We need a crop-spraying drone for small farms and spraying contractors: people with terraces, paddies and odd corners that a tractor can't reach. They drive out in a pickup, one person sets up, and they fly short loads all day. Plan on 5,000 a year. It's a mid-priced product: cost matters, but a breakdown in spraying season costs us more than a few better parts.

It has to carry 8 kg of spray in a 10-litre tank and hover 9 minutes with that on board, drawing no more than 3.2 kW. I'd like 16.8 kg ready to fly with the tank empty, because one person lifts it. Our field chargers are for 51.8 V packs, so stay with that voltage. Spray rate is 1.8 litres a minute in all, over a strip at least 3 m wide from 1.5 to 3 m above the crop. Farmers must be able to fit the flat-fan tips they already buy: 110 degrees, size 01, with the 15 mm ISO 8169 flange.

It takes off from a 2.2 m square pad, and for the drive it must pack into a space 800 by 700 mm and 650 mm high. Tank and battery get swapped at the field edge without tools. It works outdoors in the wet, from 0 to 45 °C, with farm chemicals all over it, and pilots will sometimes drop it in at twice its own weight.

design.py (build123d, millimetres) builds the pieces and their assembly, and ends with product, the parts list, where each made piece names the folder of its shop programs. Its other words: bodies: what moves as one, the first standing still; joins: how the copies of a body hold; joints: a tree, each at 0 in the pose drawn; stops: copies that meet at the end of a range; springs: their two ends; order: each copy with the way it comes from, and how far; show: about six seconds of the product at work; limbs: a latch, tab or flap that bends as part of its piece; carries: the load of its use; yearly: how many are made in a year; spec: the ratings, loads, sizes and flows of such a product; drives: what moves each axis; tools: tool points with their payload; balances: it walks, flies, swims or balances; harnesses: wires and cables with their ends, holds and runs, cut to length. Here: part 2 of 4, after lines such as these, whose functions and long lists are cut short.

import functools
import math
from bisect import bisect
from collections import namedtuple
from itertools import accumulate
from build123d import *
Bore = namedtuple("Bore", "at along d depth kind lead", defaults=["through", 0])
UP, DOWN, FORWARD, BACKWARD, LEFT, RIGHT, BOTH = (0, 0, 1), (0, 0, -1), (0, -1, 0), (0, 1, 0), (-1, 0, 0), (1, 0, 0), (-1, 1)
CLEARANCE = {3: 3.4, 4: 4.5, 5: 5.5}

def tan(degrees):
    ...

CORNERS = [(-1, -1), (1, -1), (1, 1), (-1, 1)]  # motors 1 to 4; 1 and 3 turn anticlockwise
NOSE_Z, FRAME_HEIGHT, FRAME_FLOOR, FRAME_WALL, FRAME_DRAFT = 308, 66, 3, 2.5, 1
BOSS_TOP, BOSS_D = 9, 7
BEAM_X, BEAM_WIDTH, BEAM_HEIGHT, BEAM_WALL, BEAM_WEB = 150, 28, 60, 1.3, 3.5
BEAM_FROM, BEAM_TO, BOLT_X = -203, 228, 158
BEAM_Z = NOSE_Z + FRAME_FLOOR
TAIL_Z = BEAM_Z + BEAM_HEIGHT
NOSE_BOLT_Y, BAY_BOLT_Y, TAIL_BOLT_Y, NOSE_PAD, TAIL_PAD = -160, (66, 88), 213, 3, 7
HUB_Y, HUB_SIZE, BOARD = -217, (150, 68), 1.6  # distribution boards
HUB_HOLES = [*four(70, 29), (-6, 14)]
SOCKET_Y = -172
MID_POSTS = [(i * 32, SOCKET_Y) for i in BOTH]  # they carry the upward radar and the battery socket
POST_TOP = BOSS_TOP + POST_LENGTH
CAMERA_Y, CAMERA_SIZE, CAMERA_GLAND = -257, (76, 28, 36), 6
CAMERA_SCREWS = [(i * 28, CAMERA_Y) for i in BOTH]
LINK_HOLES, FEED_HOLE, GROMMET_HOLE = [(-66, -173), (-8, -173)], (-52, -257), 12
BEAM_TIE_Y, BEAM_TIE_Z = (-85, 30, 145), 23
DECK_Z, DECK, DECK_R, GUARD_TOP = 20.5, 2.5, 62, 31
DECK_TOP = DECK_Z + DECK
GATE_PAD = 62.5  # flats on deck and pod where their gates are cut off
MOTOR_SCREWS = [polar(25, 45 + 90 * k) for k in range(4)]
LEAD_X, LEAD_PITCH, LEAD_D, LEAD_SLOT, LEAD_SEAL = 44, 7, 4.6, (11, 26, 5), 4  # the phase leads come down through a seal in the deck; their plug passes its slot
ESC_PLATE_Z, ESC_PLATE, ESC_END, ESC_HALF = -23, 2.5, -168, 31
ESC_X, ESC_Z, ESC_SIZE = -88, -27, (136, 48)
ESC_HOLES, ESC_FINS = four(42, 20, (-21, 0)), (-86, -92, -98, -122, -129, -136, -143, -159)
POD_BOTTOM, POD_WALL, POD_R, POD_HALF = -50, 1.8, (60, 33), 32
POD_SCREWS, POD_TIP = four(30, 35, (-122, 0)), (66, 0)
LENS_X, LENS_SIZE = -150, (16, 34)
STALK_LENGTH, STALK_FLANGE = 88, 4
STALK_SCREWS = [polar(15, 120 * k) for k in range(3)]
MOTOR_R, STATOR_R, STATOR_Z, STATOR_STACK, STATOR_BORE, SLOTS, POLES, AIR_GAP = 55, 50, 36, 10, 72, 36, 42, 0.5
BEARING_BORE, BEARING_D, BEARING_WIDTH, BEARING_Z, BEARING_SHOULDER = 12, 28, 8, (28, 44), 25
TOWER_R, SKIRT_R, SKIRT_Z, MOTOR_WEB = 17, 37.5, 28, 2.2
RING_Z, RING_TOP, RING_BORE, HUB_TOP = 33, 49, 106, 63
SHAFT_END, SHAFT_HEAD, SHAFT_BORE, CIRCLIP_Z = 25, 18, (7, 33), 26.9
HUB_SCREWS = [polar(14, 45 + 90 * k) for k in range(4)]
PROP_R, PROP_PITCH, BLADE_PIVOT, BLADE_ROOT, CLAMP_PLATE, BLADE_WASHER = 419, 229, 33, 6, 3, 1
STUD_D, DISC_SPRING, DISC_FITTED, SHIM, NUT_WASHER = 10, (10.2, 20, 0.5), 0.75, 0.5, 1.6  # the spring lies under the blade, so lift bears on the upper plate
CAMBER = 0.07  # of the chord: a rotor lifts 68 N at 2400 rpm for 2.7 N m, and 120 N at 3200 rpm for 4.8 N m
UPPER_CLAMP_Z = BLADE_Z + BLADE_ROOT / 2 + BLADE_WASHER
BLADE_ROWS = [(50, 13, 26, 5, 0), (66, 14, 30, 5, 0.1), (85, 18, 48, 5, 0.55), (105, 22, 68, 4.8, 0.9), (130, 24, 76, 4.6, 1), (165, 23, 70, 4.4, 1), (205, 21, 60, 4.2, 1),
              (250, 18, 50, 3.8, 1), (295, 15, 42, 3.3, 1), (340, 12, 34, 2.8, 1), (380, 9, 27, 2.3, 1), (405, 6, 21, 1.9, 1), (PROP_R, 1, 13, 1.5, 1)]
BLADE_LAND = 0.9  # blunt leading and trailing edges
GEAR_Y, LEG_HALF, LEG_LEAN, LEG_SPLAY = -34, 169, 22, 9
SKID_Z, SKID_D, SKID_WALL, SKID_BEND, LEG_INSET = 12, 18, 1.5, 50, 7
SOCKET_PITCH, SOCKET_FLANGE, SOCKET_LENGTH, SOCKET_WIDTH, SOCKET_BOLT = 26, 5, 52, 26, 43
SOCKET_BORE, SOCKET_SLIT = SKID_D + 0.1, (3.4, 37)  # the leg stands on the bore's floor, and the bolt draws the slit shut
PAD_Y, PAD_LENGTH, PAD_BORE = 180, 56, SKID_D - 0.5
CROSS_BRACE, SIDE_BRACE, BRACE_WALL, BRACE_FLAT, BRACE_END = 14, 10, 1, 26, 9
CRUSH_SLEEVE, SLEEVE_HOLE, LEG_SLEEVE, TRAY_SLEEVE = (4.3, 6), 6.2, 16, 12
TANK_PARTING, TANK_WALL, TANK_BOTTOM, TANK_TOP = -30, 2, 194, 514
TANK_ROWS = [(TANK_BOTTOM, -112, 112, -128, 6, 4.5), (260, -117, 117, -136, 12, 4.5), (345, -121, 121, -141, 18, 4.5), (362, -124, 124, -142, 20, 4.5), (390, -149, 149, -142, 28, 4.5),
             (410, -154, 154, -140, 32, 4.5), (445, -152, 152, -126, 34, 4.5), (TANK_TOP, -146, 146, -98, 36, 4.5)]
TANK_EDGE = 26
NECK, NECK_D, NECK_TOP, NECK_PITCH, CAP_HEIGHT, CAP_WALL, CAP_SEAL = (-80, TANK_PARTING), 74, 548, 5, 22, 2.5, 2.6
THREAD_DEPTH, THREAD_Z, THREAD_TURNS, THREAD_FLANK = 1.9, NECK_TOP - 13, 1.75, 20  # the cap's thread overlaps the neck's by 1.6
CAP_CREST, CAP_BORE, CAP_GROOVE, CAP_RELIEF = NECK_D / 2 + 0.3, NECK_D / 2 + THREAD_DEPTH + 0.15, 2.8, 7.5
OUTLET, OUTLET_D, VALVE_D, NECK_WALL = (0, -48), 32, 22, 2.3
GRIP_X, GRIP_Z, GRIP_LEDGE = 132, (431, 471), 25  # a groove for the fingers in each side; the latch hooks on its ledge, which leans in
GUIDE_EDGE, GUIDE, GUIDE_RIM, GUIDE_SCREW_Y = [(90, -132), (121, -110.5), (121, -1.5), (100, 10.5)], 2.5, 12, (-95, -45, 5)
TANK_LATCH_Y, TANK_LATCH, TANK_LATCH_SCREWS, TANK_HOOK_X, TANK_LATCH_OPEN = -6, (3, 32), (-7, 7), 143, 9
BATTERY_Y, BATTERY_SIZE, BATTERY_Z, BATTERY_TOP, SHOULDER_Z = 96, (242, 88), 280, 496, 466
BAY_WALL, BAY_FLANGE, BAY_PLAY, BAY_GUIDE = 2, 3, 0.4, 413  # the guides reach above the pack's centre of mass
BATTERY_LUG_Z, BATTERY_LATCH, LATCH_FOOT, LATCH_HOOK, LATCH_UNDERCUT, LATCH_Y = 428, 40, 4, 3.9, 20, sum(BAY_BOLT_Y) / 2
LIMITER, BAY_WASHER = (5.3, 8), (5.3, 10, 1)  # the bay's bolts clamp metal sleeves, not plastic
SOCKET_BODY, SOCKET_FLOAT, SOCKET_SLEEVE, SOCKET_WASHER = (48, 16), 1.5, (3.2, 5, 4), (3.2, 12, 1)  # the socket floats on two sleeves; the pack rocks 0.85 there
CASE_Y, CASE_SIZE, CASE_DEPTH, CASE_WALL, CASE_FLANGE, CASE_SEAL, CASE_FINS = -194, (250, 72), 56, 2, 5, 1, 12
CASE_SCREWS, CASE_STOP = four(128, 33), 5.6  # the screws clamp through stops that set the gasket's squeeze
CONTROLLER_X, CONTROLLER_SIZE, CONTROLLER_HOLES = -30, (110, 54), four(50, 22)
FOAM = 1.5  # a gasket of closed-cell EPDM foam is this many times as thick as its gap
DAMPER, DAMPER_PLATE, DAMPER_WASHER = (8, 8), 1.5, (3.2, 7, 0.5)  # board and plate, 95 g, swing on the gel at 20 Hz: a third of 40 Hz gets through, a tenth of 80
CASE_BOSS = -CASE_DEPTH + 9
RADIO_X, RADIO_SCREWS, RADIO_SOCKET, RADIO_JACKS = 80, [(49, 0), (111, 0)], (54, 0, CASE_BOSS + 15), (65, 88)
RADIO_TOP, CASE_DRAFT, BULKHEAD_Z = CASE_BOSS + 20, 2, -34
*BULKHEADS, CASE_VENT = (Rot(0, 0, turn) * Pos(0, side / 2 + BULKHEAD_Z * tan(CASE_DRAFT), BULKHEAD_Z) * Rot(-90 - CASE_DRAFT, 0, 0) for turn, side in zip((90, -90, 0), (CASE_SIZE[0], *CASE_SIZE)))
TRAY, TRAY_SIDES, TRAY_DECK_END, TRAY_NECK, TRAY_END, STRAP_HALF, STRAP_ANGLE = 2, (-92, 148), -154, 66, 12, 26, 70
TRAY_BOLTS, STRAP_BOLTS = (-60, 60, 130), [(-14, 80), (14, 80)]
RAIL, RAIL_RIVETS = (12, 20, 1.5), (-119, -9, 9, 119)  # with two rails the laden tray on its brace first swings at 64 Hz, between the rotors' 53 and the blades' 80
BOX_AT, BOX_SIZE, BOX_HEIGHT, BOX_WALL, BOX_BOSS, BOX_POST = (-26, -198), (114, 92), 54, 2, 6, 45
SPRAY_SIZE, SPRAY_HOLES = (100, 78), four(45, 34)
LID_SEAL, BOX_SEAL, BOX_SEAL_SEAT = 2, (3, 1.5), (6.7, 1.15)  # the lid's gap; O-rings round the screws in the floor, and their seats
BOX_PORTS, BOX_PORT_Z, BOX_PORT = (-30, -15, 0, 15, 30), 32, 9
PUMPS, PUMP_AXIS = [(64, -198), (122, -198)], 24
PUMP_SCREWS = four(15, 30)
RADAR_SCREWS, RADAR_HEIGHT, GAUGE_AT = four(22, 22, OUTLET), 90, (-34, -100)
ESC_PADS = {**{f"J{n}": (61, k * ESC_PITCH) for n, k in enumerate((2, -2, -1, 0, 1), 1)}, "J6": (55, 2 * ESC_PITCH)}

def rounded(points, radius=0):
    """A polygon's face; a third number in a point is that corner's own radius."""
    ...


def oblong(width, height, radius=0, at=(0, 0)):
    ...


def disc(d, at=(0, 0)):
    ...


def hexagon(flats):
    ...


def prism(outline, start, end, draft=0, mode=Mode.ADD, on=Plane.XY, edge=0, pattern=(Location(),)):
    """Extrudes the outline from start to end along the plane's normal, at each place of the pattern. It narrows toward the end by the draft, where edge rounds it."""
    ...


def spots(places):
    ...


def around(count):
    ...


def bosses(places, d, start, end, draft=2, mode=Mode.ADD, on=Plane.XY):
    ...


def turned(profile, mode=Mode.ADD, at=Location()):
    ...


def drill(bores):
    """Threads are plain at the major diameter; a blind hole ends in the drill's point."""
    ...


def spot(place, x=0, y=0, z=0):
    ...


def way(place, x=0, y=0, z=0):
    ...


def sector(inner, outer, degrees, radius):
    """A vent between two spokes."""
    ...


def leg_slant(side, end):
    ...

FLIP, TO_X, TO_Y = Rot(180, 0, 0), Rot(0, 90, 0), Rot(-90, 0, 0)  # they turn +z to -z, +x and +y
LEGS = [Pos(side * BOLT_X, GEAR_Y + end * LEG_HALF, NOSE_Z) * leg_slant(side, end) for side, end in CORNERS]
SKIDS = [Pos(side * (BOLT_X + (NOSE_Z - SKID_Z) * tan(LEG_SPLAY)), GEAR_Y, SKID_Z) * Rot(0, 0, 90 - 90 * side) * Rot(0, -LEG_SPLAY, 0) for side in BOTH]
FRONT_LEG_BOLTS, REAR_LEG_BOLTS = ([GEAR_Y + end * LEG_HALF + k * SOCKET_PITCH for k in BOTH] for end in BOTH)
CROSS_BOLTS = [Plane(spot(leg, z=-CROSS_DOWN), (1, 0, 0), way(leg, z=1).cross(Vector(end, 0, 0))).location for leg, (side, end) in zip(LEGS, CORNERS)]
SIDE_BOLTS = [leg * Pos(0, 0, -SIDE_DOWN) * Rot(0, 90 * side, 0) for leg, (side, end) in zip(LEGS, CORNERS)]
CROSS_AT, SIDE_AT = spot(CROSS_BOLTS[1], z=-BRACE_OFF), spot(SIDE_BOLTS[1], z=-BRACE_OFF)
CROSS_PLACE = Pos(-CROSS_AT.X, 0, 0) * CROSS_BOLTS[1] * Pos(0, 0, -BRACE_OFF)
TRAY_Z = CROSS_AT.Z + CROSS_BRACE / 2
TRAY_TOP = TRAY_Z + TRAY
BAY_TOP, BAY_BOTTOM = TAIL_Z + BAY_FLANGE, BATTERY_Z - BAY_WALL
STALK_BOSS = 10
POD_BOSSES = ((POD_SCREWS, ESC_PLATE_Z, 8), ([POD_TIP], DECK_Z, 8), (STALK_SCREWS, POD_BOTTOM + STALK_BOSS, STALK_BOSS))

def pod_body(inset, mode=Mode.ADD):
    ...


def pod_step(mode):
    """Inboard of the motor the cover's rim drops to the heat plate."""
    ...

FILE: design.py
def make_pod_cover():
    with BuildPart() as cover:
        pod_body(0)
        pod_step(Mode.SUBTRACT)
        for x, y in POD_SCREWS:
            prism(oblong(3, 6, 0, (x, y - math.copysign(4, y))), ESC_PLATE_Z, ESC_PLATE_Z - 8, 1)
        bosses(POD_SCREWS, 7, ESC_PLATE_Z, ESC_PLATE_Z - 8, 1)
        prism(oblong(10, 3, 0, (POD_TIP[0] - 6, 0)), DECK_Z, DECK_Z - 8, 1)
        bosses([POD_TIP], 7, DECK_Z, DECK_Z - 8, 1)
        prism(oblong(10, 2 * GATE_PAD, 1), DECK_Z, DECK_Z - POD_WALL, 1)
        pod_body(POD_WALL, Mode.SUBTRACT)
        bosses(STALK_SCREWS, 6.5, POD_BOTTOM + 1, POD_BOTTOM + STALK_BOSS, 1)
        for places, top, depth in POD_BOSSES:
            bosses(places, 2.4, top, top - depth, 0.5, Mode.SUBTRACT)
        prism(oblong(LENS_SIZE[0] + 0.2, LENS_SIZE[1] + 0.2, 7.1, (LENS_X, 0)), POD_BOTTOM, POD_BOTTOM + 3, mode=Mode.SUBTRACT)
        bosses([(-34, 0)], 4, POD_BOTTOM, POD_BOTTOM + 3, 0, Mode.SUBTRACT)  # drain
    return cover.part


def make_lens():
    with BuildPart() as lens:
        prism(oblong(LENS_SIZE[0] + 5, LENS_SIZE[1] + 5, 9.5), 1.5, 0, 2)
        prism(oblong(*LENS_SIZE, 7), 0, -10, 2, edge=5)
        prism(oblong(LENS_SIZE[0] - 3, LENS_SIZE[1] - 3, 5.5), 1.5, -8.5, 2, Mode.SUBTRACT, edge=3.5)
    return lens.part


def make_nozzle_stalk():
    with BuildPart() as stalk:
        turned([(7.4, 0), (20, 0), (19.95, -STALK_FLANGE), (9.5, -STALK_FLANGE, 2), (7.5, -STALK_LENGTH), (2.25, -STALK_LENGTH), (2.25, 3 - STALK_LENGTH), (5.3, 3 - STALK_LENGTH)])
        bosses(STALK_SCREWS, CLEARANCE[3], 0, -STALK_FLANGE, 0, Mode.SUBTRACT)
    return stalk.part


# ---- Motor
BASE_BORES = [Bore((*p, DECK_TOP), UP, 4, 9, "blind tap") for p in MOTOR_SCREWS]
BEARING_TOP, BEARING_SEAT = BEARING_Z[1] + BEARING_WIDTH, BEARING_D - 0.02  # N7


def motor_base_body(stock):
    """A wheel whose rim carries the stator. A bearing goes into each end of its hub, against a shoulder. Stock is what the casting carries on the faces that are turned."""
    bore, seat, slope, top, lead = BEARING_SEAT / 2 - stock, STATOR_BORE / 2 + stock, 0.9 * stock, STATOR_Z + STATOR_STACK, 0 if stock else 0.5
    web, under, lower, upper = STATOR_Z + stock, STATOR_Z - MOTOR_WEB, BEARING_Z[0] + BEARING_WIDTH - stock, BEARING_Z[1] + stock
    section = [(bore, DECK_TOP + lead), (bore + lead, DECK_TOP), (TOWER_R - 0.3, DECK_TOP), (TOWER_R, under, 1), (SKIRT_R - 2.1, under, 1), (SKIRT_R - 1.7, SKIRT_Z), (SKIRT_R + stock / 2, SKIRT_Z),
               (SKIRT_R + stock, web), (seat + slope, web), (seat, top - lead), (seat - lead, top), (STATOR_BORE / 2 - 1.6, top), (STATOR_BORE / 2 - 2.1, STATOR_Z, 1), (TOWER_R, STATOR_Z, 1),
               (TOWER_R - 0.4, BEARING_TOP), (bore + lead, BEARING_TOP), (bore, BEARING_TOP - lead), (bore - slope, upper), (BEARING_SHOULDER / 2 + 0.4, upper), (BEARING_SHOULDER / 2, lower), (bore - slope, lower)]
    with BuildPart() as base:
        turned(list(dict.fromkeys(section)))
        bosses(MOTOR_SCREWS, 8.8, under, DECK_TOP, 2)
        prism(oblong(8, 3, 0, (TOWER_R + 2.5, 0)), under, DECK_TOP, 2, pattern=[Rot(0, 0, 45) * turn for turn in around(4)])
        bosses(MOTOR_SCREWS, 3.1, DECK_TOP, DECK_TOP + 8, 2, Mode.SUBTRACT)
        prism(sector(22, 31, 56, 2.5), STATOR_Z + 1, under, 3, Mode.SUBTRACT, pattern=around(4))
    return base.part


def make_motor_base():
    with BuildPart() as base:
        add(motor_base_body(0))
        drill(BASE_BORES)
    return base.part


BELL_BORES = [Bore((*p, HUB_TOP), DOWN, 4, 7, "tap") for p in HUB_SCREWS]
SPIGOT_Z = RING_TOP - 2.5


def bell_vents():
    prism(sector(26, 46, 30, 2.5), 60, 53, 3, Mode.SUBTRACT, pattern=around(8))


def bell_body(stock):
    bore, spigot, slope = BEARING_BORE / 2 - stock, RING_BORE / 2 - 0.02 + stock, 0.5 * stock
    mouth = [(bore - 2 * slope, HUB_TOP + stock)] if stock else [(bore + 0.5, HUB_TOP), (bore, HUB_TOP - 0.5)]
    with BuildPart() as bell:
        turned([(bore, BEARING_TOP - stock), (8.2, BEARING_TOP - stock), (8.5, 56.5), (20, 56.5), (50.4, 54, 1), (51, SPIGOT_Z), (spigot, SPIGOT_Z), (spigot + slope, RING_TOP - stock),
                (MOTOR_R, RING_TOP - stock), (MOTOR_R - 0.5, 56, 3), (20, 59, 1), (19, HUB_TOP), *([(18.9, HUB_TOP + stock)] if stock else []), *mouth])
        bell_vents()
    return bell.part


def make_motor_bell():
    with BuildPart() as bell:
        add(bell_body(0))
        drill(BELL_BORES)
    return bell.part


SHAFT_D, SHAFT_PRESS = BEARING_BORE + 0.006, BEARING_BORE + 0.04  # k5 in the bearings, tight in the bell


def make_motor_shaft():
    r, press, head = SHAFT_D / 2, SHAFT_PRESS / 2, SHAFT_HEAD / 2 - 0.02
    with BuildPart() as shaft:
        turned([(0, SHAFT_END), (r - 0.5, SHAFT_END), (r, SHAFT_END + 0.5), (r, CIRCLIP_Z), (5.75, CIRCLIP_Z), (5.75, CIRCLIP_Z + 1.1), (r, CIRCLIP_Z + 1.1),  # groove to DIN 471
                (r, BEARING_TOP), (press, BEARING_TOP + 0.5), (press, HUB_TOP), (head, HUB_TOP), (head, HUB_TOP + 2), (head - 0.5, HUB_TOP + 2.5), (0, HUB_TOP + 2.5)])
        drill([Bore((0, 0, SHAFT_END), UP, *SHAFT_BORE, "blind")])
    return shaft.part


SPACER = (BEARING_BORE + 0.2, 15.8, BEARING_Z[1] - BEARING_Z[0] - BEARING_WIDTH)


def make_bearing_spacer():
    """Between the inner rings: the shaft goes in and out without loading the balls."""
    return ring(*SPACER)


def make_stator_core():
    with BuildPart() as core:
        with BuildSketch(Plane.XY.offset(STATOR_Z)):
            Circle(STATOR_R)
            with PolarLocations(0, SLOTS, 180 / SLOTS):
                add(rounded([(39, -1.6), (48.5, -2.4), (48.5, -0.9), (51, -0.9), (51, 0.9), (48.5, 0.9), (48.5, 2.4), (39, 1.6)]), mode=Mode.SUBTRACT)
            Circle(STATOR_BORE / 2 + 0.02, mode=Mode.SUBTRACT)
        extrude(amount=STATOR_STACK)
    return core.part


def make_stator_winding():
    with BuildPart() as coil:
        prism(oblong(6.6, STATOR_STACK + 6, 3, (0, STATOR_Z + STATOR_STACK / 2)), 39.5, 48, on=Plane.YZ)
        prism(oblong(3.7, STATOR_STACK, 0, (0, STATOR_Z + STATOR_STACK / 2)), 39.5, 48, mode=Mode.SUBTRACT, on=Plane.YZ)
    with BuildPart() as winding:
        with PolarLocations(0, SLOTS):
            add(coil.part)
        turned([(42, STATOR_Z - 3.5), (46, STATOR_Z - 3.5), (46, STATOR_Z - 2), (42, STATOR_Z - 2)])  # star and phase links
        prism(oblong(6, 2 * LEAD_PITCH + 6, 1, (LEAD_X, 0)), STATOR_Z - 5, STATOR_Z - 2.5)  # where the leads are joined on
    return winding.part


def make_magnet_ring():
    with BuildPart() as rotor:
        turned([(RING_BORE / 2, RING_Z), (MOTOR_R, RING_Z), (MOTOR_R, RING_TOP), (RING_BORE / 2, RING_TOP)])
        with BuildSketch(Plane.XY.offset(STATOR_Z)):
            with PolarLocations(STATOR_R + AIR_GAP + 1.5, POLES):
                Rectangle(3, 6.2)
        extrude(amount=STATOR_STACK)
    return rotor.part


# ---- Propeller
LOWER_CLAMP = [(-46, -12, 10), (0, -22, 40), (46, -12, 10), (46, 12, 10), (0, 22, 40), (-46, 12, 10)]
UPPER_CLAMP = [(-46, -14, 11), (0, -9, 40), (46, -14, 11), (46, 14, 11), (0, 9, 40), (-46, 14, 11)]
LOWER_CLAMP_BORES = [Bore((x, 0, 0), UP, d, CLAMP_PLATE, "ream", 0.3) for x, d in ((-BLADE_PIVOT, STUD_D), (BLADE_PIVOT, STUD_D), (0, SHAFT_HEAD))]
LOWER_CLAMP_BORES += [Bore((*p, CLAMP_PLATE), DOWN, CLEARANCE[4], CLAMP_PLATE) for p in HUB_SCREWS]
UPPER_CLAMP_BORES = [Bore((k * BLADE_PIVOT, 0, CLAMP_PLATE), DOWN, 6.1, CLAMP_PLATE, "ream") for k in BOTH]  # close on the studs, so that both plates share the blades' pull


def make_lower_blade_clamp():
    with BuildPart() as plate:
        extrude(rounded(LOWER_CLAMP), CLAMP_PLATE)
        drill(LOWER_CLAMP_BORES)
    return plate.part


def make_upper_blade_clamp():
    with BuildPart() as plate:
        extrude(rounded(UPPER_CLAMP), CLAMP_PLATE)
        drill(UPPER_CLAMP_BORES)
    return plate.part


BOLT_SHOULDER = UPPER_CLAMP_Z - HUB_TOP
BOLT_TIP, BOLT_HEAD = BOLT_SHOULDER + 13.5, [(0, -2), (6.5, -2), (7, -1.5), (7, 0)]


def make_blade_bolt():
    """A shoulder stud. Its nut, at 7 N m, presses the upper plate on the shoulder with 135 MPa; the disc spring alone sets the blade's friction, 0.4 N m."""
    r = STUD_D / 2 + 0.02
    with BuildPart() as bolt:
        turned([*BOLT_HEAD, (r, 0), (r, BOLT_SHOULDER - 0.3), (r - 0.2, BOLT_SHOULDER), (3, BOLT_SHOULDER), (3, BOLT_TIP - 0.6), (2.4, BOLT_TIP), (0, BOLT_TIP)])
    return bolt.part


def make_disc_spring():
    bore, outside, thickness = DISC_SPRING
    with BuildPart() as spring:
        turned([(bore / 2, 0), (outside / 2, DISC_FITTED - thickness), (outside / 2, DISC_FITTED), (bore / 2, thickness)])
    return spring.part


def blade_point(row, along, skin, hand):
    """A point of the aerofoil: along runs from 0 at the leading edge to 1; skin is 1 on top, -1 below, 0 on the camber line."""
    radius, lead, chord, thickness, share = row
    y = lead - along * chord
    camber = share * (y * PROP_PITCH / (2 * math.pi * radius) + 4 * CAMBER * chord * along * (1 - along))
    fullness = 3.16 * along ** 0.7 * (1 - along)
    return Vector(radius - BLADE_PIVOT, hand * y, camber + skin * (BLADE_LAND + (thickness - BLADE_LAND) * fullness) / 2)


CHORD_STEPS = [0, 0.06, 0.18, 0.36, 0.58, 0.8, 1]


def blade(hand):
    sections = []
    for row in BLADE_ROWS:
        top, under = ([blade_point(row, along, skin, hand) for along in CHORD_STEPS] for skin in (1, -1))
        sections.append(Face(Wire([Edge.make_spline(top, parameters=CHORD_STEPS), Edge.make_line(top[-1], under[-1]), Edge.make_spline(under, parameters=CHORD_STEPS), Edge.make_line(under[0], top[0])])))
    with BuildPart() as part:
        loft(sections)
        for k in BOTH:
            prism(rounded([(-15, -15, 13), (26, -15.5, 5), (26, 15.5, 5), (-15, 15, 13)]), 0, k * BLADE_ROOT / 2, 1)
            prism(disc(5, (10.2, 0)), k * BLADE_ROOT / 2, k, 3, Mode.SUBTRACT, pattern=around(7))  # coring
        Hole(STUD_D / 2 + 0.12)
    return part.part


def make_blade_ccw():
    return blade(1)


def make_blade_cw():
    return blade(-1)


# ---- Landing gear
HOOP_HEIGHT = (NOSE_Z - SKID_Z) / math.cos(math.radians(LEG_SPLAY))
HOOP_FOOT = LEG_HALF + HOOP_HEIGHT * tan(LEG_LEAN)
HOOP_ENDS = [spot(SKIDS[1].inverse() * leg, z=-LEG_INSET) for leg in LEGS[1:3]]
SOCKET_BOLTS = [leg * Pos(0, 0, -SOCKET_BOLT) * Rot(0, 90 * side, 0) for leg, (side, end) in zip(LEGS, CORNERS)]
HOOP_BORES = [Bore(spot(SKIDS[1].inverse() * bolt, z=SKID_D / 2), way(SKIDS[1].inverse() * bolt, z=-1), CLEARANCE[4], SKID_D)
              for bolts in (SOCKET_BOLTS, SIDE_BOLTS, CROSS_BOLTS) for bolt in bolts[1:3]]
HOOP_BORES += [bore._replace(d=SLEEVE_HOLE, depth=3) for bore in HOOP_BORES[2:]]


def make_skid():
    with BuildPart() as hoop:
        with BuildLine() as path:
            FilletPolyline(HOOP_ENDS[0], (0, -HOOP_FOOT, 0), (0, HOOP_FOOT, 0), HOOP_ENDS[1], radius=SKID_BEND)
        with BuildSketch(Plane(path.wire() @ 0, z_dir=path.wire() % 0)):
            Circle(SKID_D / 2)
            Circle(SKID_D / 2 - SKID_WALL, mode=Mode.SUBTRACT)
        sweep(path=path.wire())
        drill(HOOP_BORES)
    return hoop.part


def make_skid_pad():
    return ring(PAD_BORE, 2 * SKID_Z, PAD_LENGTH)


def socket_seat(side):
    """The face that lies against the frame; the socket's own z is the leg's axis."""
    return Plane(leg_slant(side, -1).inverse())


def socket_bores(side):
    seat = socket_seat(side).location
    return [Bore((SOCKET_WIDTH / 2, 0, -SOCKET_BOLT), (-1, 0, 0), CLEARANCE[4], SOCKET_WIDTH),
            *(Bore(spot(seat, 0, k * SOCKET_PITCH), way(seat, z=-1), CLEARANCE[5], SOCKET_FLANGE) for k in BOTH)]


def leg_socket_casting(side):
    with BuildPart() as socket:
        prism(rounded([(-9, -35, 7), (9, -35, 7), (16, -9, 12), (16, 9, 12), (9, 35, 7), (-9, 35, 7), (-16, 9, 12), (-16, -9, 12)]), 20, -25, 1)
        split(bisect_by=socket_seat(side).offset(-SOCKET_FLANGE), keep=Keep.TOP)
        prism(oblong(SOCKET_WIDTH, SOCKET_WIDTH, 10), 10, -SOCKET_LENGTH, 1)
        split(bisect_by=socket_seat(side), keep=Keep.BOTTOM)
        prism(disc(SKID_D - 0.5), -SOCKET_LENGTH, -LEG_INSET - 0.4, 1.3, Mode.SUBTRACT)
        prism(disc(SKID_D - 2 * SKID_WALL - 1), -LEG_INSET - 1, 10, 3, Mode.SUBTRACT)
        prism(oblong(SOCKET_SLIT[0], 40), -SOCKET_LENGTH, SOCKET_SLIT[1] - SOCKET_LENGTH, 1.3, Mode.SUBTRACT, edge=0.6)
    return socket.part


def leg_socket(side):
    with BuildPart() as socket:
        add(leg_socket_casting(side))
        r = SOCKET_BORE / 2
        turned([(0, -SOCKET_LENGTH), (r + 0.6, -SOCKET_LENGTH), (r, 0.6 - SOCKET_LENGTH), (r, -LEG_INSET), (0, -LEG_INSET)], Mode.SUBTRACT)
        drill(socket_bores(side))
    return socket.part


def make_leg_socket_a():
    return leg_socket(1)


def make_leg_socket_b():
    return leg_socket(-1)


LEG_SPACER = (20, 74, 8)


def make_leg_spacer():
    """Under the beam at the rear legs, it stands for the nose frame's floor at the front ones"""
    with BuildPart() as spacer:
        with BuildSketch():
            RectangleRounded(*LEG_SPACER)
            with Locations((0, -SOCKET_PITCH), (0, SOCKET_PITCH)):
                Circle(CLEARANCE[5] / 2, mode=Mode.SUBTRACT)
        extrude(amount=FRAME_FLOOR)
    return spacer.part


CROSS_HALF, SIDE_HALF = CROSS_AT.X, GEAR_Y - SIDE_AT.Y
CROSS_BORES = [Bore(spot(CROSS_PLACE.inverse(), x, CROSS_AT.Y, TRAY_Z), way(CROSS_PLACE.inverse(), z=-1), CLEARANCE[4], CROSS_BRACE) for x in TRAY_BOLTS]
CROSS_BORES += [bore._replace(d=SLEEVE_HOLE, depth=3) for bore in CROSS_BORES]
SIDE_BORES = [Bore((0, -SIDE_BRACE / 2, 0), (0, 1, 0), 2, BRACE_WALL + 0.5)]  # drain


def brace(d, half):
    """A tube with both ends pressed flat for a bolt."""
    flat_from = half + BRACE_END - BRACE_FLAT
    round_to, wide = flat_from - 1.2 * d, math.pi * (d - BRACE_WALL) / 2 + BRACE_WALL
    with BuildPart() as tube:
        for inset, mode in ((0, Mode.ADD), (2 * BRACE_WALL - 0.02, Mode.SUBTRACT)):
            with BuildSketch(Plane.YZ.offset(round_to)) as full:
                SlotOverall(d - inset + 0.02, d - inset)
            with BuildSketch(Plane.YZ.offset(flat_from)):
                SlotOverall(wide - inset, 2 * BRACE_WALL - inset)
            loft(mode=mode)
            extrude(full.sketch, -round_to, mode=mode)
        with BuildSketch(Plane.YZ.offset(flat_from)):
            SlotOverall(wide, 2 * BRACE_WALL)
        extrude(amount=BRACE_FLAT)
        with Locations((half, 0)):
            Hole(CLEARANCE[4] / 2)
        mirror(about=Plane.YZ)
    return tube.part


def make_cross_brace():
    with BuildPart() as tube:
        add(brace(CROSS_BRACE, CROSS_HALF))
        drill(CROSS_BORES)
    return tube.part


def make_side_brace():
    with BuildPart() as tube:
        add(brace(SIDE_BRACE, SIDE_HALF))
        drill(SIDE_BORES)
    return tube.part


# ---- Tank
def tank_section(z, left, right, front, back, fullness, slope):
    """Points and end tangents of a level outline: two superelliptic halves that lean in from the mould's parting by the slope."""
    halves = []
    for deep in (back - TANK_PARTING, front - TANK_PARTING):
        lean, turns = slope * abs(deep), [k * math.pi / 400 for k in range(401)]
        rise = [abs(math.sin(t)) ** (2 / fullness) if 0 < k < 400 else 0 for k, t in enumerate(turns)]
        fine = [Vector((left + right) / 2 + ((right - left) / 2 - lean * r) * math.copysign(abs(math.cos(t)) ** (2 / fullness), math.cos(t)), TANK_PARTING + deep * r, z) for t, r in zip(turns, rise)]
        run = [0, *accumulate((b - a).length for a, b in zip(fine, fine[1:]))]
        stops = [(bisect(run, s := run[-1] * k / 12) - 1, s) for k in range(1, 12)]
        points = [fine[0], *(fine[i] + (fine[i + 1] - fine[i]) * ((s - run[i]) / (run[i + 1] - run[i])) for i, s in stops), fine[-1]]
        ways = [Vector(-lean, k * deep, 0).normalized() * (run[-1] / 12) for k in (1, -1)]
        halves.append((points, ways))
    return halves


def evenly(rows, count):
    """Rows at even steps, on curves that pass through the given ones and never overshoot them."""
    steps = [math.hypot(b[0] - a[0], max(abs(v - u) for u, v in zip(a[1:5], b[1:5]))) for a, b in zip(rows, rows[1:])]
    rates = [[(v - u) / h for u, v in zip(a, b)] for a, b, h in zip(rows, rows[1:], steps)]
    slopes = [rates[0], *([2 * p * q / (p + q) if p * q > 0 else 0 for p, q in zip(a, b)] for a, b in zip(rates, rates[1:])), rates[-1]]
    out = []
    for i in range(count):
        s, k = i * sum(steps) / (count - 1), 0
        while k < len(steps) - 1 and s > steps[k]:
            s, k = s - steps[k], k + 1
        t, h = s / steps[k], steps[k]
        out.append([(1 + 2 * t) * (1 - t) ** 2 * a + t * (1 - t) ** 2 * h * p + t * t * (3 - 2 * t) * b + t * t * (t - 1) * h * q for a, b, p, q in zip(rows[k], rows[k + 1], slopes[k], slopes[k + 1])])
    return out


@functools.cache
def tank_body(wall):
    """The tank's skin, or with a wall the room inside it. Its shoulders rest on the side beams."""
    def edge(row, radius):
        return [(row[0] + radius * (1 - math.sqrt(1 - f * f)), *(row[i] + abs(radius) * (1 - f) * (1 if i % 2 else -1) for i in range(1, 5)), row[5]) for f in (0.12, 0.3, 0.5, 0.7, 0.87, 0.97, 1)]

    rows = edge(TANK_ROWS[0], TANK_EDGE) + TANK_ROWS[1:-1] + edge(TANK_ROWS[-1], -TANK_EDGE)[::-1]
    sections = [tank_section(*row, tan(1.5)) for row in evenly(rows, 36)]

    def inward(level, half, k):
        if level in (0, len(sections) - 1):
            return Vector(DOWN if level else UP)
        below, here, above = (sections[level + step][half][0] for step in (-1, 0, 1))
        along = (here[k + 1] - here[k - 1]) * (1 - 2 * half) if 0 < k < 12 else Vector(0, -1 if k else 1, 0)
        return (above[k] - below[k]).cross(along).normalized()

    return Solid.make_loft([Wire([Edge.make_spline([p + inward(level, half, k) * wall for k, p in enumerate(points)], ways, parameters=list(range(13)), scale=False)
                                  for half, (points, ways) in enumerate(section)]) for level, section in enumerate(sections)])


@functools.cache
def tank_with_grips(wall):
    low, high = GRIP_Z[0] - wall, GRIP_Z[1] + wall
    groove = [(GRIP_X - wall, low - wall * tan(GRIP_LEDGE), 5 + wall), (GRIP_X + 40, low + 40 * tan(GRIP_LEDGE), 0), (GRIP_X + 40, high - 3, 0), (GRIP_X - wall, high, 5 + wall)]
    with BuildPart(mode=Mode.PRIVATE) as body:
        add(tank_body(wall))
        for side in BOTH:
            for k in BOTH:
                prism(rounded([(side * x, z, r) for x, z, r in groove]), 0, k * 130, -1, Mode.SUBTRACT, TANK_SPLIT)
        skin = body.faces().filter_by(GeomType.BSPLINE)
        fillet([edge for edge in skin.edges() if low - 5 < edge.bounding_box().min.Z and edge.bounding_box().max.Z < high + 5], 4.5 - wall)
    return body.part


TANK_SPLIT = Plane.XZ.offset(-TANK_PARTING - 0.5)
TANK_BORES = [Bore((*OUTLET, TANK_BOTTOM), UP, OUTLET_D + 0.5, TANK_WALL + 1)]


def thread_bead(root, crest, z):
    """A coarse right-hand thread, from this height up."""
    half = 0.45 + abs(crest - root) * tan(THREAD_FLANK)
    section = Plane.XZ * rounded([(root, z - half), (crest + 0.02, z - 0.45), (crest - 0.02, z + 0.45), (root, z + half)])
    return Solid.sweep(section, Edge.make_helix(NECK_PITCH, THREAD_TURNS * NECK_PITCH, root, (0, 0, z)), is_frenet=True).rotate(Axis.Z, 90)


def tank_neck(wall, top, mode=Mode.ADD):
    r = NECK_D / 2 - wall
    turned([(0, TANK_TOP - 12), (r + wall, TANK_TOP - 12), *([(r + wall, TANK_TOP - 1.4 * wall), (r, TANK_TOP - 0.4 * wall)] if wall else []), (r, top), (0, top)], mode, Pos(*NECK))
    if not wall:
        add(thread_bead(r - 0.3, r + THREAD_DEPTH, THREAD_Z).moved(Pos(*NECK)))


def make_tank():
    with BuildPart() as tank:
        add(tank_with_grips(0))
        tank_neck(0, NECK_TOP)
        add(tank_with_grips(TANK_WALL), mode=Mode.SUBTRACT)
        tank_neck(NECK_WALL, NECK_TOP, Mode.SUBTRACT)
        drill(TANK_BORES)
    return tank.part


CAP_RIM = CAP_WALL - CAP_HEIGHT


def tank_cap_moulding():
    outside = CAP_BORE + 2.1
    with BuildPart() as cap:
        turned([(0, CAP_WALL), (outside, CAP_WALL, 2.5), (outside + 0.25, CAP_RIM), (CAP_CREST - 0.05, CAP_RIM), (CAP_CREST - 0.25, 0), (0, 0)])
        prism(oblong(4, 2.4, 0.6, (outside + 1, 0)), CAP_RIM, -1, 1, pattern=around(12))  # grip ribs
        Hole(3)
    return cap.part


def make_tank_cap():
    """Its thread is too deep to strip off a core, and is cut"""
    mouth, half = CAP_CREST - 0.3, CAP_GROOVE / 2
    wide, first = half + (CAP_BORE - mouth) * tan(THREAD_FLANK), THREAD_Z - NECK_TOP - CAP_SEAL + 0.98 - 2 * NECK_PITCH
    section = Plane.XZ * rounded([(mouth, -wide), (CAP_BORE, -half), (CAP_BORE, half), (mouth, wide)])
    groove = Solid.sweep(section, Edge.make_helix(NECK_PITCH, NECK_PITCH, CAP_CREST), is_frenet=True)
    with BuildPart() as cap:
        add(tank_cap_moulding())
        turned([(0, CAP_RIM), (CAP_CREST, CAP_RIM), (CAP_CREST, -CAP_RELIEF), (CAP_BORE + 0.1, -CAP_RELIEF), (CAP_BORE + 0.1, 0), (0, 0)], Mode.SUBTRACT)
        for k in range(4):
            add(groove.moved(Pos(0, 0, first + k * NECK_PITCH) * Rot(0, 0, 90)), mode=Mode.SUBTRACT)
    return cap.part


CAP_GASKET = (NECK_D - 12, 2 * CAP_BORE + 0.8, 3)


def make_cap_gasket():
    return ring(*CAP_GASKET)


def make_vent_valve():
    with BuildPart() as valve:
        turned([(0.6, -2), (3, -2), (3.8, 0), (3, 0), (3, CAP_WALL), (7, CAP_WALL), (6, CAP_WALL + 1.5), (0.6, CAP_WALL + 1.5)])
    return valve.part


TANK_PAD, TANK_PAD_LENGTH = [(0, 0), (26, 0), (26, 2), (14, 2), (14, 12.6), (8, 12.6), (0, 5.4)], 110


def make_tank_pad():
    with BuildPart() as pad:
        extrude(Plane.XZ * rounded(TANK_PAD), TANK_PAD_LENGTH / 2, both=True)
    return pad.part


def make_tank_guide():
    """Under each beam, it leads the tank onto its coupling and takes the slosh."""
    (u, front), (x, first), (x, last), (v, back) = GUIDE_EDGE
    outside = [(v + GUIDE * 0.5, back + GUIDE * 0.9), (x + GUIDE, last + GUIDE * 0.6), (x + GUIDE, first - GUIDE * 0.5), (u + GUIDE * 0.6, front - GUIDE * 0.8)]
    beam = BEAM_X + BEAM_WIDTH / 2
    with BuildPart() as guide:
        for k in BOTH:
            prism(rounded([*GUIDE_EDGE, outside[0], (beam, outside[0][1], 5), (beam, GUIDE_SCREW_Y[0] - 7, 8), (u + 15, outside[-1][1], 15), outside[-1]]), 0, k * GUIDE / 2, 3)
            prism(rounded(GUIDE_EDGE + outside), 0, k * GUIDE_RIM / 2, 3)
        with Locations(*[(BOLT_X, y) for y in GUIDE_SCREW_Y]):
            Hole(1.55)
    return guide.part


TANK_LATCH_AT = Pos(BEAM_X + BEAM_WIDTH / 2, TANK_LATCH_Y, BEAM_Z + BEAM_HEIGHT / 2 + BEAM_TIE_Z)
TANK_LATCH_BORES = [Bore((TANK_LATCH[0], y, 0), LEFT, 3.1, TANK_LATCH[0]) for y in TANK_LATCH_SCREWS]


def tank_latch_moulding():
    """A springy arm that the tank's shoulder pushes aside. Hook and ledge are undercut, so 100 N of lift draw it in; a thumb frees it with 10 N."""
    t, tip, z = TANK_LATCH[0], TANK_HOOK_X - TANK_LATCH_AT.position.X, GRIP_Z[0] + 8 - TANK_LATCH_AT.position.Z
    root = z - (tip + 8) * tan(GRIP_LEDGE + 8)
    side = [(0, -28, 0.5), (t, -28, 1), (t, 11, 20), (t - 8, 58, 20), (t - 8, root + 7, 4), (t + 1, root + 16, 1), (2, root + 19, 1), (-8, root + 9, 6), (-8, root + 3.8, 0.8),
            (tip, z + 3.3, 1.5), (tip, z, 0.8), (-8, root, 0.8), (-8, 57.5, 20), (0, 10.5, 20)]
    with BuildPart() as latch:
        for k in BOTH:
            prism(rounded(side), 0, k * TANK_LATCH[1] / 2, 0.5, on=Plane.XZ)
    return latch.part


def make_tank_latch():
    with BuildPart() as latch:
        add(tank_latch_moulding())
        drill(TANK_LATCH_BORES)
    return latch.part


OUTLET_END, VALVE_SEAL = -11, 1.2


def make_outlet_bulkhead():
    with BuildPart() as bulkhead:
        turned([(0, -7), (OUTLET_D / 2, -7), (OUTLET_D / 2, 4), (23, 4), (23, 6.5), (0, 6.5)])
        prism(hexagon(27), -7, OUTLET_END)  # a spanner holds it here while its nut is tightened
        Hole(VALVE_D / 2)
    return bulkhead.part


def make_outlet_valve():
    """It unscrews from below with its strainer."""
    top, r = OUTLET_END - VALVE_SEAL, VALVE_D / 2
    with BuildPart() as valve:
        turned([(0, -36), (6, -36), (8, -33), (8, top), (r, top), (r, 2), (9.5, 2), (9, 34, 2), (0, 34)])
        prism(hexagon(27), top, top - 4)
        turned([(0, -36), (5, -36), (5, 0), (8, 2), (7.5, 32), (0, 32)], Mode.SUBTRACT)
        with Locations((0, 0, 18)):
            with PolarLocations(9, 8):
                Box(6, 3, 24, mode=Mode.SUBTRACT)  # strainer windows
    return valve.part


DOCK_PORTS = [(30, -8.5, PUMP_AXIS - 8), (30, 8.5, PUMP_AXIS - 8)]
DOCK_SEAL, DOCK_SEAL_Z = (15.6, 26, 3), 25


def make_tank_coupling():
    """Its funnel catches the spigot 8 off centre, and its seal floats 2 each way, so the spigot takes no side load."""
    with BuildPart() as dock:
        prism(oblong(56, 56, 6), 0, 4)
        prism(disc(36), 4, 32.5, edge=1)
        bosses([p[1:] for p in DOCK_PORTS], 16, 0, DOCK_PORTS[0][0], 0, on=Plane.YZ)
        turned([(0, 8), (12, 8), (12, 23), (10, 23), (10, 29), (14, 32.5), (0, 32.5)], Mode.SUBTRACT)
        prism(disc(DOCK_SEAL[1] + 4), DOCK_SEAL_Z, DOCK_SEAL_Z + DOCK_SEAL[2] - 0.4, mode=Mode.SUBTRACT)
        bosses([p[1:] for p in DOCK_PORTS], 8, 2, DOCK_PORTS[0][0], 0, Mode.SUBTRACT, Plane.YZ)
        with Locations(*[(x - OUTLET[0], y - OUTLET[1]) for x, y in RADAR_SCREWS]):
            Hole(CLEARANCE[4] / 2)
    return dock.part


# ---- Battery
BAY_SIZE = (BATTERY_SIZE[0] + 8, BATTERY_SIZE[1] + 8)
BAY_BOLTS = [(i * BOLT_X, y) for i in BOTH for y in BAY_BOLT_Y]


def bay_cup(inset, mode=Mode.ADD):
    prism(oblong(BAY_SIZE[0] - 2 * inset, BAY_SIZE[1] - 2 * inset, 14 - inset, (0, BATTERY_Y)), BAY_TOP, BAY_BOTTOM + inset, 1, mode, edge=5 - inset)


def bay_collar(inset, draft, mode=Mode.ADD):
    prism(oblong(BAY_SIZE[0] - 2 * inset, BAY_SIZE[1] - 2 * inset, 14 - inset, (0, BATTERY_Y)), BAY_TOP, BAY_GUIDE, draft, mode)

def make_battery_bay():
    with BuildPart() as bay:
        bay_cup(0)
        prism(oblong(2 * BOLT_X + 16, 80, 6, (0, BATTERY_Y)), BAY_TOP, TAIL_Z, 1)
        bay_collar(0, 0.5)
        with BuildPart(mode=Mode.SUBTRACT):
            bay_cup(BAY_WALL)
            bay_collar(BAY_WALL, -0.5)
            with BuildPart(mode=Mode.SUBTRACT):  # narrow ribs guide the pack, so that its plug takes no side load
                prism(oblong(0.8, 200), BAY_GUIDE, BAY_BOTTOM, -0.5, pattern=spots((k * 102, BATTERY_Y) for k in BOTH))
                prism(oblong(300, 0.8, 0, (0, BATTERY_Y)), BAY_GUIDE, BAY_BOTTOM, -0.5)
                prism(oblong(*(side + 2 * BAY_PLAY for side in BATTERY_SIZE), 0, (0, BATTERY_Y)), BAY_GUIDE, BAY_BOTTOM, mode=Mode.SUBTRACT)
                prism(oblong(*(side - 2 * BAY_WALL + 1 for side in BAY_SIZE), 0, (0, BATTERY_Y)), BAY_GUIDE, BAY_GUIDE - 9, 15, Mode.SUBTRACT)
        prism(oblong(196, 120, 0, (0, BATTERY_Y)), BAY_GUIDE, BAY_TOP, 20, Mode.SUBTRACT)  # the collar stands only round the pack's ends
        prism(oblong(14, 60, 6), BAY_BOTTOM, BATTERY_Z, mode=Mode.SUBTRACT, pattern=spots((k * x, BATTERY_Y) for k in BOTH for x in (45, 70, 95)))  # air and drain slots
        bosses(BAY_BOLTS, LIMITER[1] + 0.4, TAIL_Z, BAY_TOP, 0, Mode.SUBTRACT)
        bosses([(i * BOLT_X, REAR_LEG_BOLTS[0]) for i in BOTH], 10, TAIL_Z, BAY_TOP, 0, Mode.SUBTRACT)  # the leg bolts' heads bear on the beams
        bosses(STRAP_BOLTS, CLEARANCE[4] + 0.5, BAY_BOTTOM, BATTERY_Z, 0, Mode.SUBTRACT)
    return bay.part


LATCH_ARM_X, LATCH_HOOK_Z = BATTERY_SIZE[0] / 2 + 5 - BOLT_X, BATTERY_LUG_Z - BAY_TOP + 0.4
BATTERY_LATCH_BORES = [Bore((0, y - LATCH_Y, LATCH_FOOT), DOWN, LIMITER[1] + 0.2, LATCH_FOOT) for x, y in BAY_BOLTS[:2]]


def battery_latch_moulding():
    """A springy arm whose hook snaps over a lug on the pack. Both are undercut, so lift draws the hook in; one hand frees it by its tab while the other lifts."""
    x, z = LATCH_ARM_X, LATCH_HOOK_Z
    side = [(7, 0), (7, LATCH_FOOT), (x + 3, LATCH_FOOT, 2), (x + 3, z + 12, 2), (x + 9, z + 21, 0.8), (x + 6.5, z + 23, 0.8), (x, z + 13, 4), (x, z + 8, 2), (x - LATCH_HOOK, z + 1.6, 0.5),
            (x - LATCH_HOOK, z, 0.3), (x, z + LATCH_HOOK * tan(LATCH_UNDERCUT)), (x, 0, 4)]
    with BuildPart() as latch:
        for k in BOTH:
            prism(rounded(side), 0, k * BATTERY_LATCH / 2, 0.5, on=Plane.XZ)
            prism(rounded([(6.5, 2), (6.5, 6), (2, 14, 3), (-6, 14, 10), (x + 2, 6.5), (x + 2, 2)]), 0, k * 1.3, 1, on=Plane.XZ)  # rib
    return latch.part


def make_battery_latch():
    with BuildPart() as latch:
        add(battery_latch_moulding())
        drill(BATTERY_LATCH_BORES)
    return latch.part


def make_battery():
    (wide, deep), plug_y = BATTERY_SIZE, -SOCKET_Y - 3
    with BuildPart() as pack:
        prism(oblong(wide, deep, 11, (0, BATTERY_Y)), BATTERY_Z, BATTERY_TOP, edge=10)
        fillet(pack.faces().sort_by(Axis.Z)[0].edges(), 4)
        prism(oblong(90, 70, 8, (0, plug_y - 18)), SHOULDER_Z, BATTERY_TOP - 2, edge=5)  # shoulder with the plug
        prism(oblong(40.4, 8.4, 1, (0, plug_y)), SHOULDER_Z, SHOULDER_Z + 16, mode=Mode.SUBTRACT)
        prism(oblong(44.4, 12.4, 3.5, (0, plug_y)), SHOULDER_Z, SHOULDER_Z + 4, 30, Mode.SUBTRACT)  # with the blade's taper, the funnel catches 3.5
        prism(rounded([(-70, BATTERY_TOP - 2), (-58, BATTERY_TOP + 34, 14), (58, BATTERY_TOP + 34, 14), (70, BATTERY_TOP - 2), (56, BATTERY_TOP - 2),
                       (48, BATTERY_TOP + 24, 6), (-48, BATTERY_TOP + 24, 6), (-56, BATTERY_TOP - 2)]), -BATTERY_Y - 11, -BATTERY_Y + 11, on=Plane.XZ)  # handle
        prism(rounded([(wide / 2 + x, BATTERY_LUG_Z + z) for x, z in ((-1, -14), (4.5, -2), (4.5, 0), (-1, -5.5 * tan(LATCH_UNDERCUT)))]), -LATCH_Y - 13, -LATCH_Y + 13, on=Plane.XZ)  # latch lug
        with Locations(*[(x, BATTERY_Y + k * deep / 2, BATTERY_Z + 95) for x in range(-90, 91, 20) for k in BOTH]):
            Box(8, 3, 150, mode=Mode.SUBTRACT)  # cooling channels
        prism(oblong(46, deep + 2, 0, (0, BATTERY_Y)), BATTERY_Z, BATTERY_Z + 4, mode=Mode.SUBTRACT)
    return pack.part


def make_battery_socket():
    top = SHOULDER_Z - TAIL_Z - POST_TOP - 1
    with BuildPart() as socket:
        prism(oblong(80, 20, 4, (0, 2)), SOCKET_WASHER[2], SOCKET_WASHER[2] + SOCKET_SLEEVE[2] - 0.1)
        prism(oblong(*SOCKET_BODY, 3, (0, 3)), -2, top)
        prism(oblong(40, 8, 1.6, (0, 3)), top, top + 12)
        prism(oblong(40, 8, 1.6, (0, 3)), top + 12, top + 15, 24)
        with Locations((0, 3, top + 10)):
            with GridLocations(4.5, 0, 8, 1):
                Box(1.5, 5, 12, mode=Mode.SUBTRACT)
        with Locations(*[(x, 0) for x, y in MID_POSTS]):
            Hole(SOCKET_SLEEVE[1] / 2 + SOCKET_FLOAT)
    return socket.part


SOCKET_COLLAR, COLLAR_BORE, COLLAR = (62, 27, 6), (SOCKET_BODY[0] - 1.2, SOCKET_BODY[1] - 1.2, 2.5), 3


def make_socket_collar():
    """Stuck under the tail cover's roof, it closes round the socket and lets it float"""
    with BuildPart() as collar:
        extrude(oblong(*SOCKET_COLLAR), COLLAR)
        extrude(oblong(*COLLAR_BORE), COLLAR, mode=Mode.SUBTRACT)
    return collar.part


# ---- Avionics
CASE_RIM = (CASE_SIZE[0] + 18, CASE_SIZE[1] + 8, 6)
CASE_BOSSES = [(CONTROLLER_X + x, y) for x, y in CONTROLLER_HOLES] + RADIO_SCREWS
CASE_BORES = [*(Bore((*p, CASE_SEAL), DOWN, 3, CASE_SEAL + CASE_FLANGE, "tap") for p in CASE_SCREWS), *(Bore((*p, CASE_BOSS), DOWN, 3, 5.5, "blind tap") for p in CASE_BOSSES),
              *(Bore(place.position, way(place, z=-1), 6.4, CASE_WALL + 0.5) for place in (*BULKHEADS, CASE_VENT))]


def case_tub(inset, mode=Mode.ADD):
    prism(oblong(CASE_SIZE[0] - 2 * inset, CASE_SIZE[1] - 2 * inset, 14 - inset), 0, inset - CASE_DEPTH, CASE_DRAFT, mode, edge=6 - inset)


def avionics_case_casting():
    with BuildPart() as case:
        case_tub(0)
        prism(oblong(*CASE_RIM), 0, -CASE_FLANGE, 2)
        prism(oblong(CASE_SIZE[0] - 30, 2.4), -CASE_DEPTH, -CASE_DEPTH - CASE_FINS, 2, pattern=spots((0, y) for y in range(-24, 25, 8)))  # fins
        case_tub(CASE_WALL, Mode.SUBTRACT)
        bosses(CASE_SCREWS, CASE_STOP, 0, CASE_SEAL, 3)
        bosses(CASE_BOSSES, BOSS_D, CASE_WALL - CASE_DEPTH, CASE_BOSS, 3)
    return case.part


def make_avionics_case():
    with BuildPart() as case:
        add(avionics_case_casting())
        drill(CASE_BORES)
    return case.part


def make_case_gasket():
    with BuildPart() as gasket:
        with BuildSketch():
            RectangleRounded(*CASE_RIM)
            RectangleRounded(CASE_SIZE[0] - 4, CASE_SIZE[1] - 4, 12, mode=Mode.SUBTRACT)
            with Locations(*CASE_SCREWS):
                Circle(CASE_STOP / 2 + 0.1, mode=Mode.SUBTRACT)
        extrude(amount=FOAM * CASE_SEAL)
    return gasket.part


def bare_board(size, holes, thickness=BOARD):
    with BuildPart() as board:
        with BuildSketch():
            RectangleRounded(*size, 3)
            with Locations(*holes):
                Circle(1.6, mode=Mode.SUBTRACT)
        extrude(amount=thickness)
    return board.part


def make_distribution_board():
    return bare_board(HUB_SIZE, HUB_HOLES)


def make_esc_board():
    with BuildPart() as board:
        add(bare_board(ESC_SIZE, ESC_HOLES))
        with Locations(*[ESC_PADS[f"J{n}"] for n in range(1, 6)]):
            Hole(1.8)  # for the power wires
    return board.part


def make_flight_controller():
    return bare_board(CONTROLLER_SIZE, CONTROLLER_HOLES)


def make_damper_plate():
    return bare_board(CONTROLLER_SIZE, CONTROLLER_HOLES, DAMPER_PLATE)


DAMPER_STUDS = (-4.5, DAMPER[1] + 8)


def make_gel_damper():
    with BuildPart() as damper:
        prism(disc(DAMPER[0]), 0, DAMPER[1])
        prism(disc(3), *DAMPER_STUDS)
    return damper.part


def make_membrane_vent():
    with BuildPart() as vent:
        prism(hexagon(10), 0, 2.5)
        turned([(0, -7), (3, -7), (3, 1), (4.8, 1), (4.8, 5.5, 1), (0, 5.5)])
        prism(disc(2.5), -7, 4, mode=Mode.SUBTRACT)
        prism(oblong(12, 2), 3, 4, mode=Mode.SUBTRACT, pattern=around(4)[:2])
    return vent.part


def make_spray_board():
    return bare_board(SPRAY_SIZE, SPRAY_HOLES)


def make_radio():
    with BuildPart() as radio:
        prism(oblong(72, 12, 4, (RADIO_X, 0)), CASE_BOSS, CASE_BOSS + BOARD)
        prism(oblong(52, 34, 3, (RADIO_X, 0)), CASE_BOSS, RADIO_TOP, edge=1.5)
        bosses([(x, 0) for x in RADIO_JACKS], 2, RADIO_TOP, RADIO_TOP + 1.25, 0)  # U.FL sockets
        prism(oblong(11.5, 4.4, 0, RADIO_SOCKET[1:]), RADIO_SOCKET[0], RADIO_SOCKET[0] + 3.2, mode=Mode.SUBTRACT, on=Plane.YZ)  # JST GH socket
        with Locations(*RADIO_SCREWS):
            Hole(CLEARANCE[3] / 2)
    return radio.part


def make_aerial():
    with BuildPart() as aerial:
        prism(disc(10), 0, 17, edge=2)
        prism(disc(8, (0, 12)), 0, 40, 1, on=Plane.YZ, edge=3)
        prism(disc(6), 0, -7)
    return aerial.part


def make_camera():
    wide, deep, high = CAMERA_SIZE
    with BuildPart() as camera:
        prism(oblong(wide, deep, 5, (0, 4)), 0, -high, edge=4)
        prism(disc(22, (0, -high / 2)), 0, 17, on=Plane.XZ, edge=1.5)
        bosses([(-24, -high / 2), (24, -high / 2)], 16, 0, 13, 0, on=Plane.XZ)  # lamps
        bosses([(0, -high / 2)], 16, 17, 14, 40, Mode.SUBTRACT, Plane.XZ)
        bosses([(-24, -high / 2), (24, -high / 2)], 13, 13, 9, 40, Mode.SUBTRACT, Plane.XZ)
        bosses([(x, 0) for x, y in CAMERA_SCREWS], 3, 0, -7, 0, Mode.SUBTRACT)
        prism(disc(9), 0, CAMERA_GLAND, edge=1)  # its cable gland reaches through the floor
    return camera.part


def make_upward_radar():
    with BuildPart() as radar:
        prism(oblong(74, 12, 4), 0, 4)
        prism(oblong(50, 26, 4), -4, 12, edge=2)
        with Locations(*[(x, 0) for x, y in MID_POSTS]):
            Hole(CLEARANCE[3] / 2)
    return radar.part


def make_rtk_antenna():
    with BuildPart() as antenna:
        turned([(0, -10), (6, -10), (6, 0), (17, 0), (17, 8), (15, 12), (14, 48, 8), (0, 48)])
    return antenna.part


def make_radar_base():
    with BuildPart() as base:
        turned([(0, 0), (48, 0), (48, -8, 2), (35, -36), (35, -40), (0, -40)])
        bosses([(x - OUTLET[0], y - OUTLET[1]) for x, y in RADAR_SCREWS], 4, 0, -9, 0, Mode.SUBTRACT)
        prism(disc(12, (0, -20)), 30, 50, on=Plane.XZ)  # cable outlet
    return base.part


def make_radome():
    with BuildPart() as dome:
        turned([(0, -40), (34, -40), (33, -RADAR_HEIGHT, 12), (0, -RADAR_HEIGHT)])
    return dome.part


# ---- Spray system
STRAP_TOP = TRAY_END + (BAY_BOTTOM - TRAY_TOP) / tan(STRAP_ANGLE)
TRAY_FRONT, STRAP_END = CROSS_AT.Y - 9, STRAP_BOLTS[0][1] + 10
TRAY_PLAN = [(TRAY_SIDES[0], TRAY_FRONT, 6), (TRAY_SIDES[1], TRAY_FRONT, 6), (TRAY_SIDES[1], TRAY_DECK_END, 15), (TRAY_NECK, TRAY_DECK_END + 26, 30), (TRAY_NECK, 4, 6), (STRAP_HALF, 4, 3), (STRAP_HALF, 8),
             (-STRAP_HALF, 8), (-STRAP_HALF, 4, 3), (-TRAY_NECK, 4, 6), (-TRAY_NECK, TRAY_DECK_END + 26, 30), (TRAY_SIDES[0], TRAY_DECK_END, 15)]
RADAR_LEAD, RAIL_HALF = (-8, -122), 126
RAILS = [Pos(k * TRAY_NECK, -129, TRAY_Z) * Rot(0, 0, 90 + 90 * k) * FLIP for k in BOTH]
RIVETS = [tuple(spot(rail, RAIL[0] - 5, y))[:2] for rail in RAILS for y in RAIL_RIVETS]
RAIL_BORES = [Bore((RAIL[0] - 5, y, 0), UP, 3.1, RAIL[2]) for y in RAIL_RIVETS]
TRAY_HOLES = [*(((x, CROSS_AT.Y), CLEARANCE[4]) for x in TRAY_BOLTS), *((p, CLEARANCE[4]) for p in RADAR_SCREWS), (RADAR_LEAD, BOX_PORT), *((p, 3.1) for p in RIVETS), ((-15, BOX_AT[1]), 56),
              *(((BOX_AT[0] + x, BOX_AT[1] + y), CLEARANCE[3]) for x, y in SPRAY_HOLES), *(((u + x, v + y), CLEARANCE[4]) for u, v in PUMPS for x, y in PUMP_SCREWS)]


def make_spray_tray():
    """A deck on the front brace; its strap rises to the battery bay."""
    skew = TRAY * tan(STRAP_ANGLE / 2)
    with BuildPart() as tray:
        prism(rounded(TRAY_PLAN), TRAY_Z, TRAY_TOP)
        prism(rounded([(0, TRAY_TOP), (TRAY_END, TRAY_TOP, TRAY), (STRAP_TOP, BAY_BOTTOM, 2 * TRAY), (STRAP_END, BAY_BOTTOM), (STRAP_END, BAY_BOTTOM - TRAY),
                       (STRAP_TOP + skew, BAY_BOTTOM - TRAY, TRAY), (TRAY_END + skew, TRAY_Z, 2 * TRAY), (0, TRAY_Z)]), -STRAP_HALF, STRAP_HALF, on=Plane.YZ)
        drill([Bore((*place, TRAY_Z), UP, d, TRAY) for place, d in TRAY_HOLES])
        bosses(STRAP_BOLTS, CLEARANCE[4] + 0.5, BAY_BOTTOM - TRAY, BAY_BOTTOM, 0, Mode.SUBTRACT)
    return tray.part


def make_tray_rail():
    wide, high, wall = RAIL
    with BuildPart() as rail:
        prism(rounded([(0, 0), (wide, 0), (wide, wall), (wall, wall), (wall, high), (0, high)]), -RAIL_HALF, RAIL_HALF, on=Plane.XZ)
        drill(RAIL_BORES)
    return rail.part


BOX_INSET = (BOX_HEIGHT - BOX_PORT_Z) * tan(1)
# Cable ports: origin on the wall's outside, z outward.
BOX_GROMMETS = [Pos(x, BOX_SIZE[1] / 2 - BOX_INSET, BOX_PORT_Z) * Rot(-91, 0, 0) for x in BOX_PORTS] + [Pos(BOX_INSET - BOX_SIZE[0] / 2, -12, BOX_PORT_Z) * Rot(0, -91, 0)]
*BOX_SPARES, BOX_VENT = (Pos(x, BOX_INSET - BOX_SIZE[1] / 2, BOX_PORT_Z) * Rot(91, 0, 0) for x in (-25, 0, 25))  # two plugged spare ports and a vent
BOX_BORES = [Bore(port.position, way(port, z=-1), d, BOX_WALL + 0.5) for ports, d in ((BOX_GROMMETS, BOX_PORT), (BOX_SPARES, GROMMET_HOLE), ([BOX_VENT], 6.4)) for port in ports]
LID_Z = BOX_BOSS + BOARD + BOX_POST


def box_tub(inset, mode=Mode.ADD):
    prism(oblong(BOX_SIZE[0] - 2 * inset, BOX_SIZE[1] - 2 * inset, 8 - inset), BOX_HEIGHT, inset, 1, mode, edge=3 - inset)


def spray_box_moulding():
    with BuildPart() as box:
        box_tub(0)
        box_tub(BOX_WALL, Mode.SUBTRACT)
        bosses(SPRAY_HOLES, BOSS_D + 3, BOX_WALL, BOX_BOSS, 20)
        bosses(SPRAY_HOLES, CLEARANCE[3] + 0.2, BOX_BOSS, 0, 1, Mode.SUBTRACT)
        bosses(SPRAY_HOLES, BOX_SEAL_SEAT[0], 0, BOX_SEAL_SEAT[1], 2, Mode.SUBTRACT)
    return box.part


def make_spray_box():
    with BuildPart() as box:
        add(spray_box_moulding())
        drill(BOX_BORES)
    return box.part


LID_GAP, LID_SKIRT = 1, 5  # the skirt clears the box's gate
LID_SIZE = [side + 2 * (LID_GAP + BOX_WALL) for side in BOX_SIZE]


def make_spray_box_lid():
    under = BOX_HEIGHT + LID_SEAL
    with BuildPart() as lid:
        prism(oblong(*LID_SIZE, 11), under - LID_SKIRT, under + BOX_WALL, 1, edge=2)
        prism(oblong(*(side + 2 * LID_GAP for side in BOX_SIZE), 9), under - LID_SKIRT, under, 1, Mode.SUBTRACT)
        bosses(SPRAY_HOLES, BOSS_D, under, LID_Z, 1)
        bosses(SPRAY_HOLES, CLEARANCE[3] + 0.2, LID_Z, under + BOX_WALL, 1, Mode.SUBTRACT)
    return lid.part


def make_lid_gasket():
    with BuildPart() as gasket:
        with BuildSketch():
            RectangleRounded(*BOX_SIZE, 8)
            RectangleRounded(BOX_SIZE[0] - 8, BOX_SIZE[1] - 8, 4, mode=Mode.SUBTRACT)
        extrude(amount=FOAM * LID_SEAL)
    return gasket.part


PUMP_INLET, PUMP_LEAD, PUMP_OUTLET = (10, 64, PUMP_AXIS - 4), (-14, 52, PUMP_AXIS + 10), (0, 31)
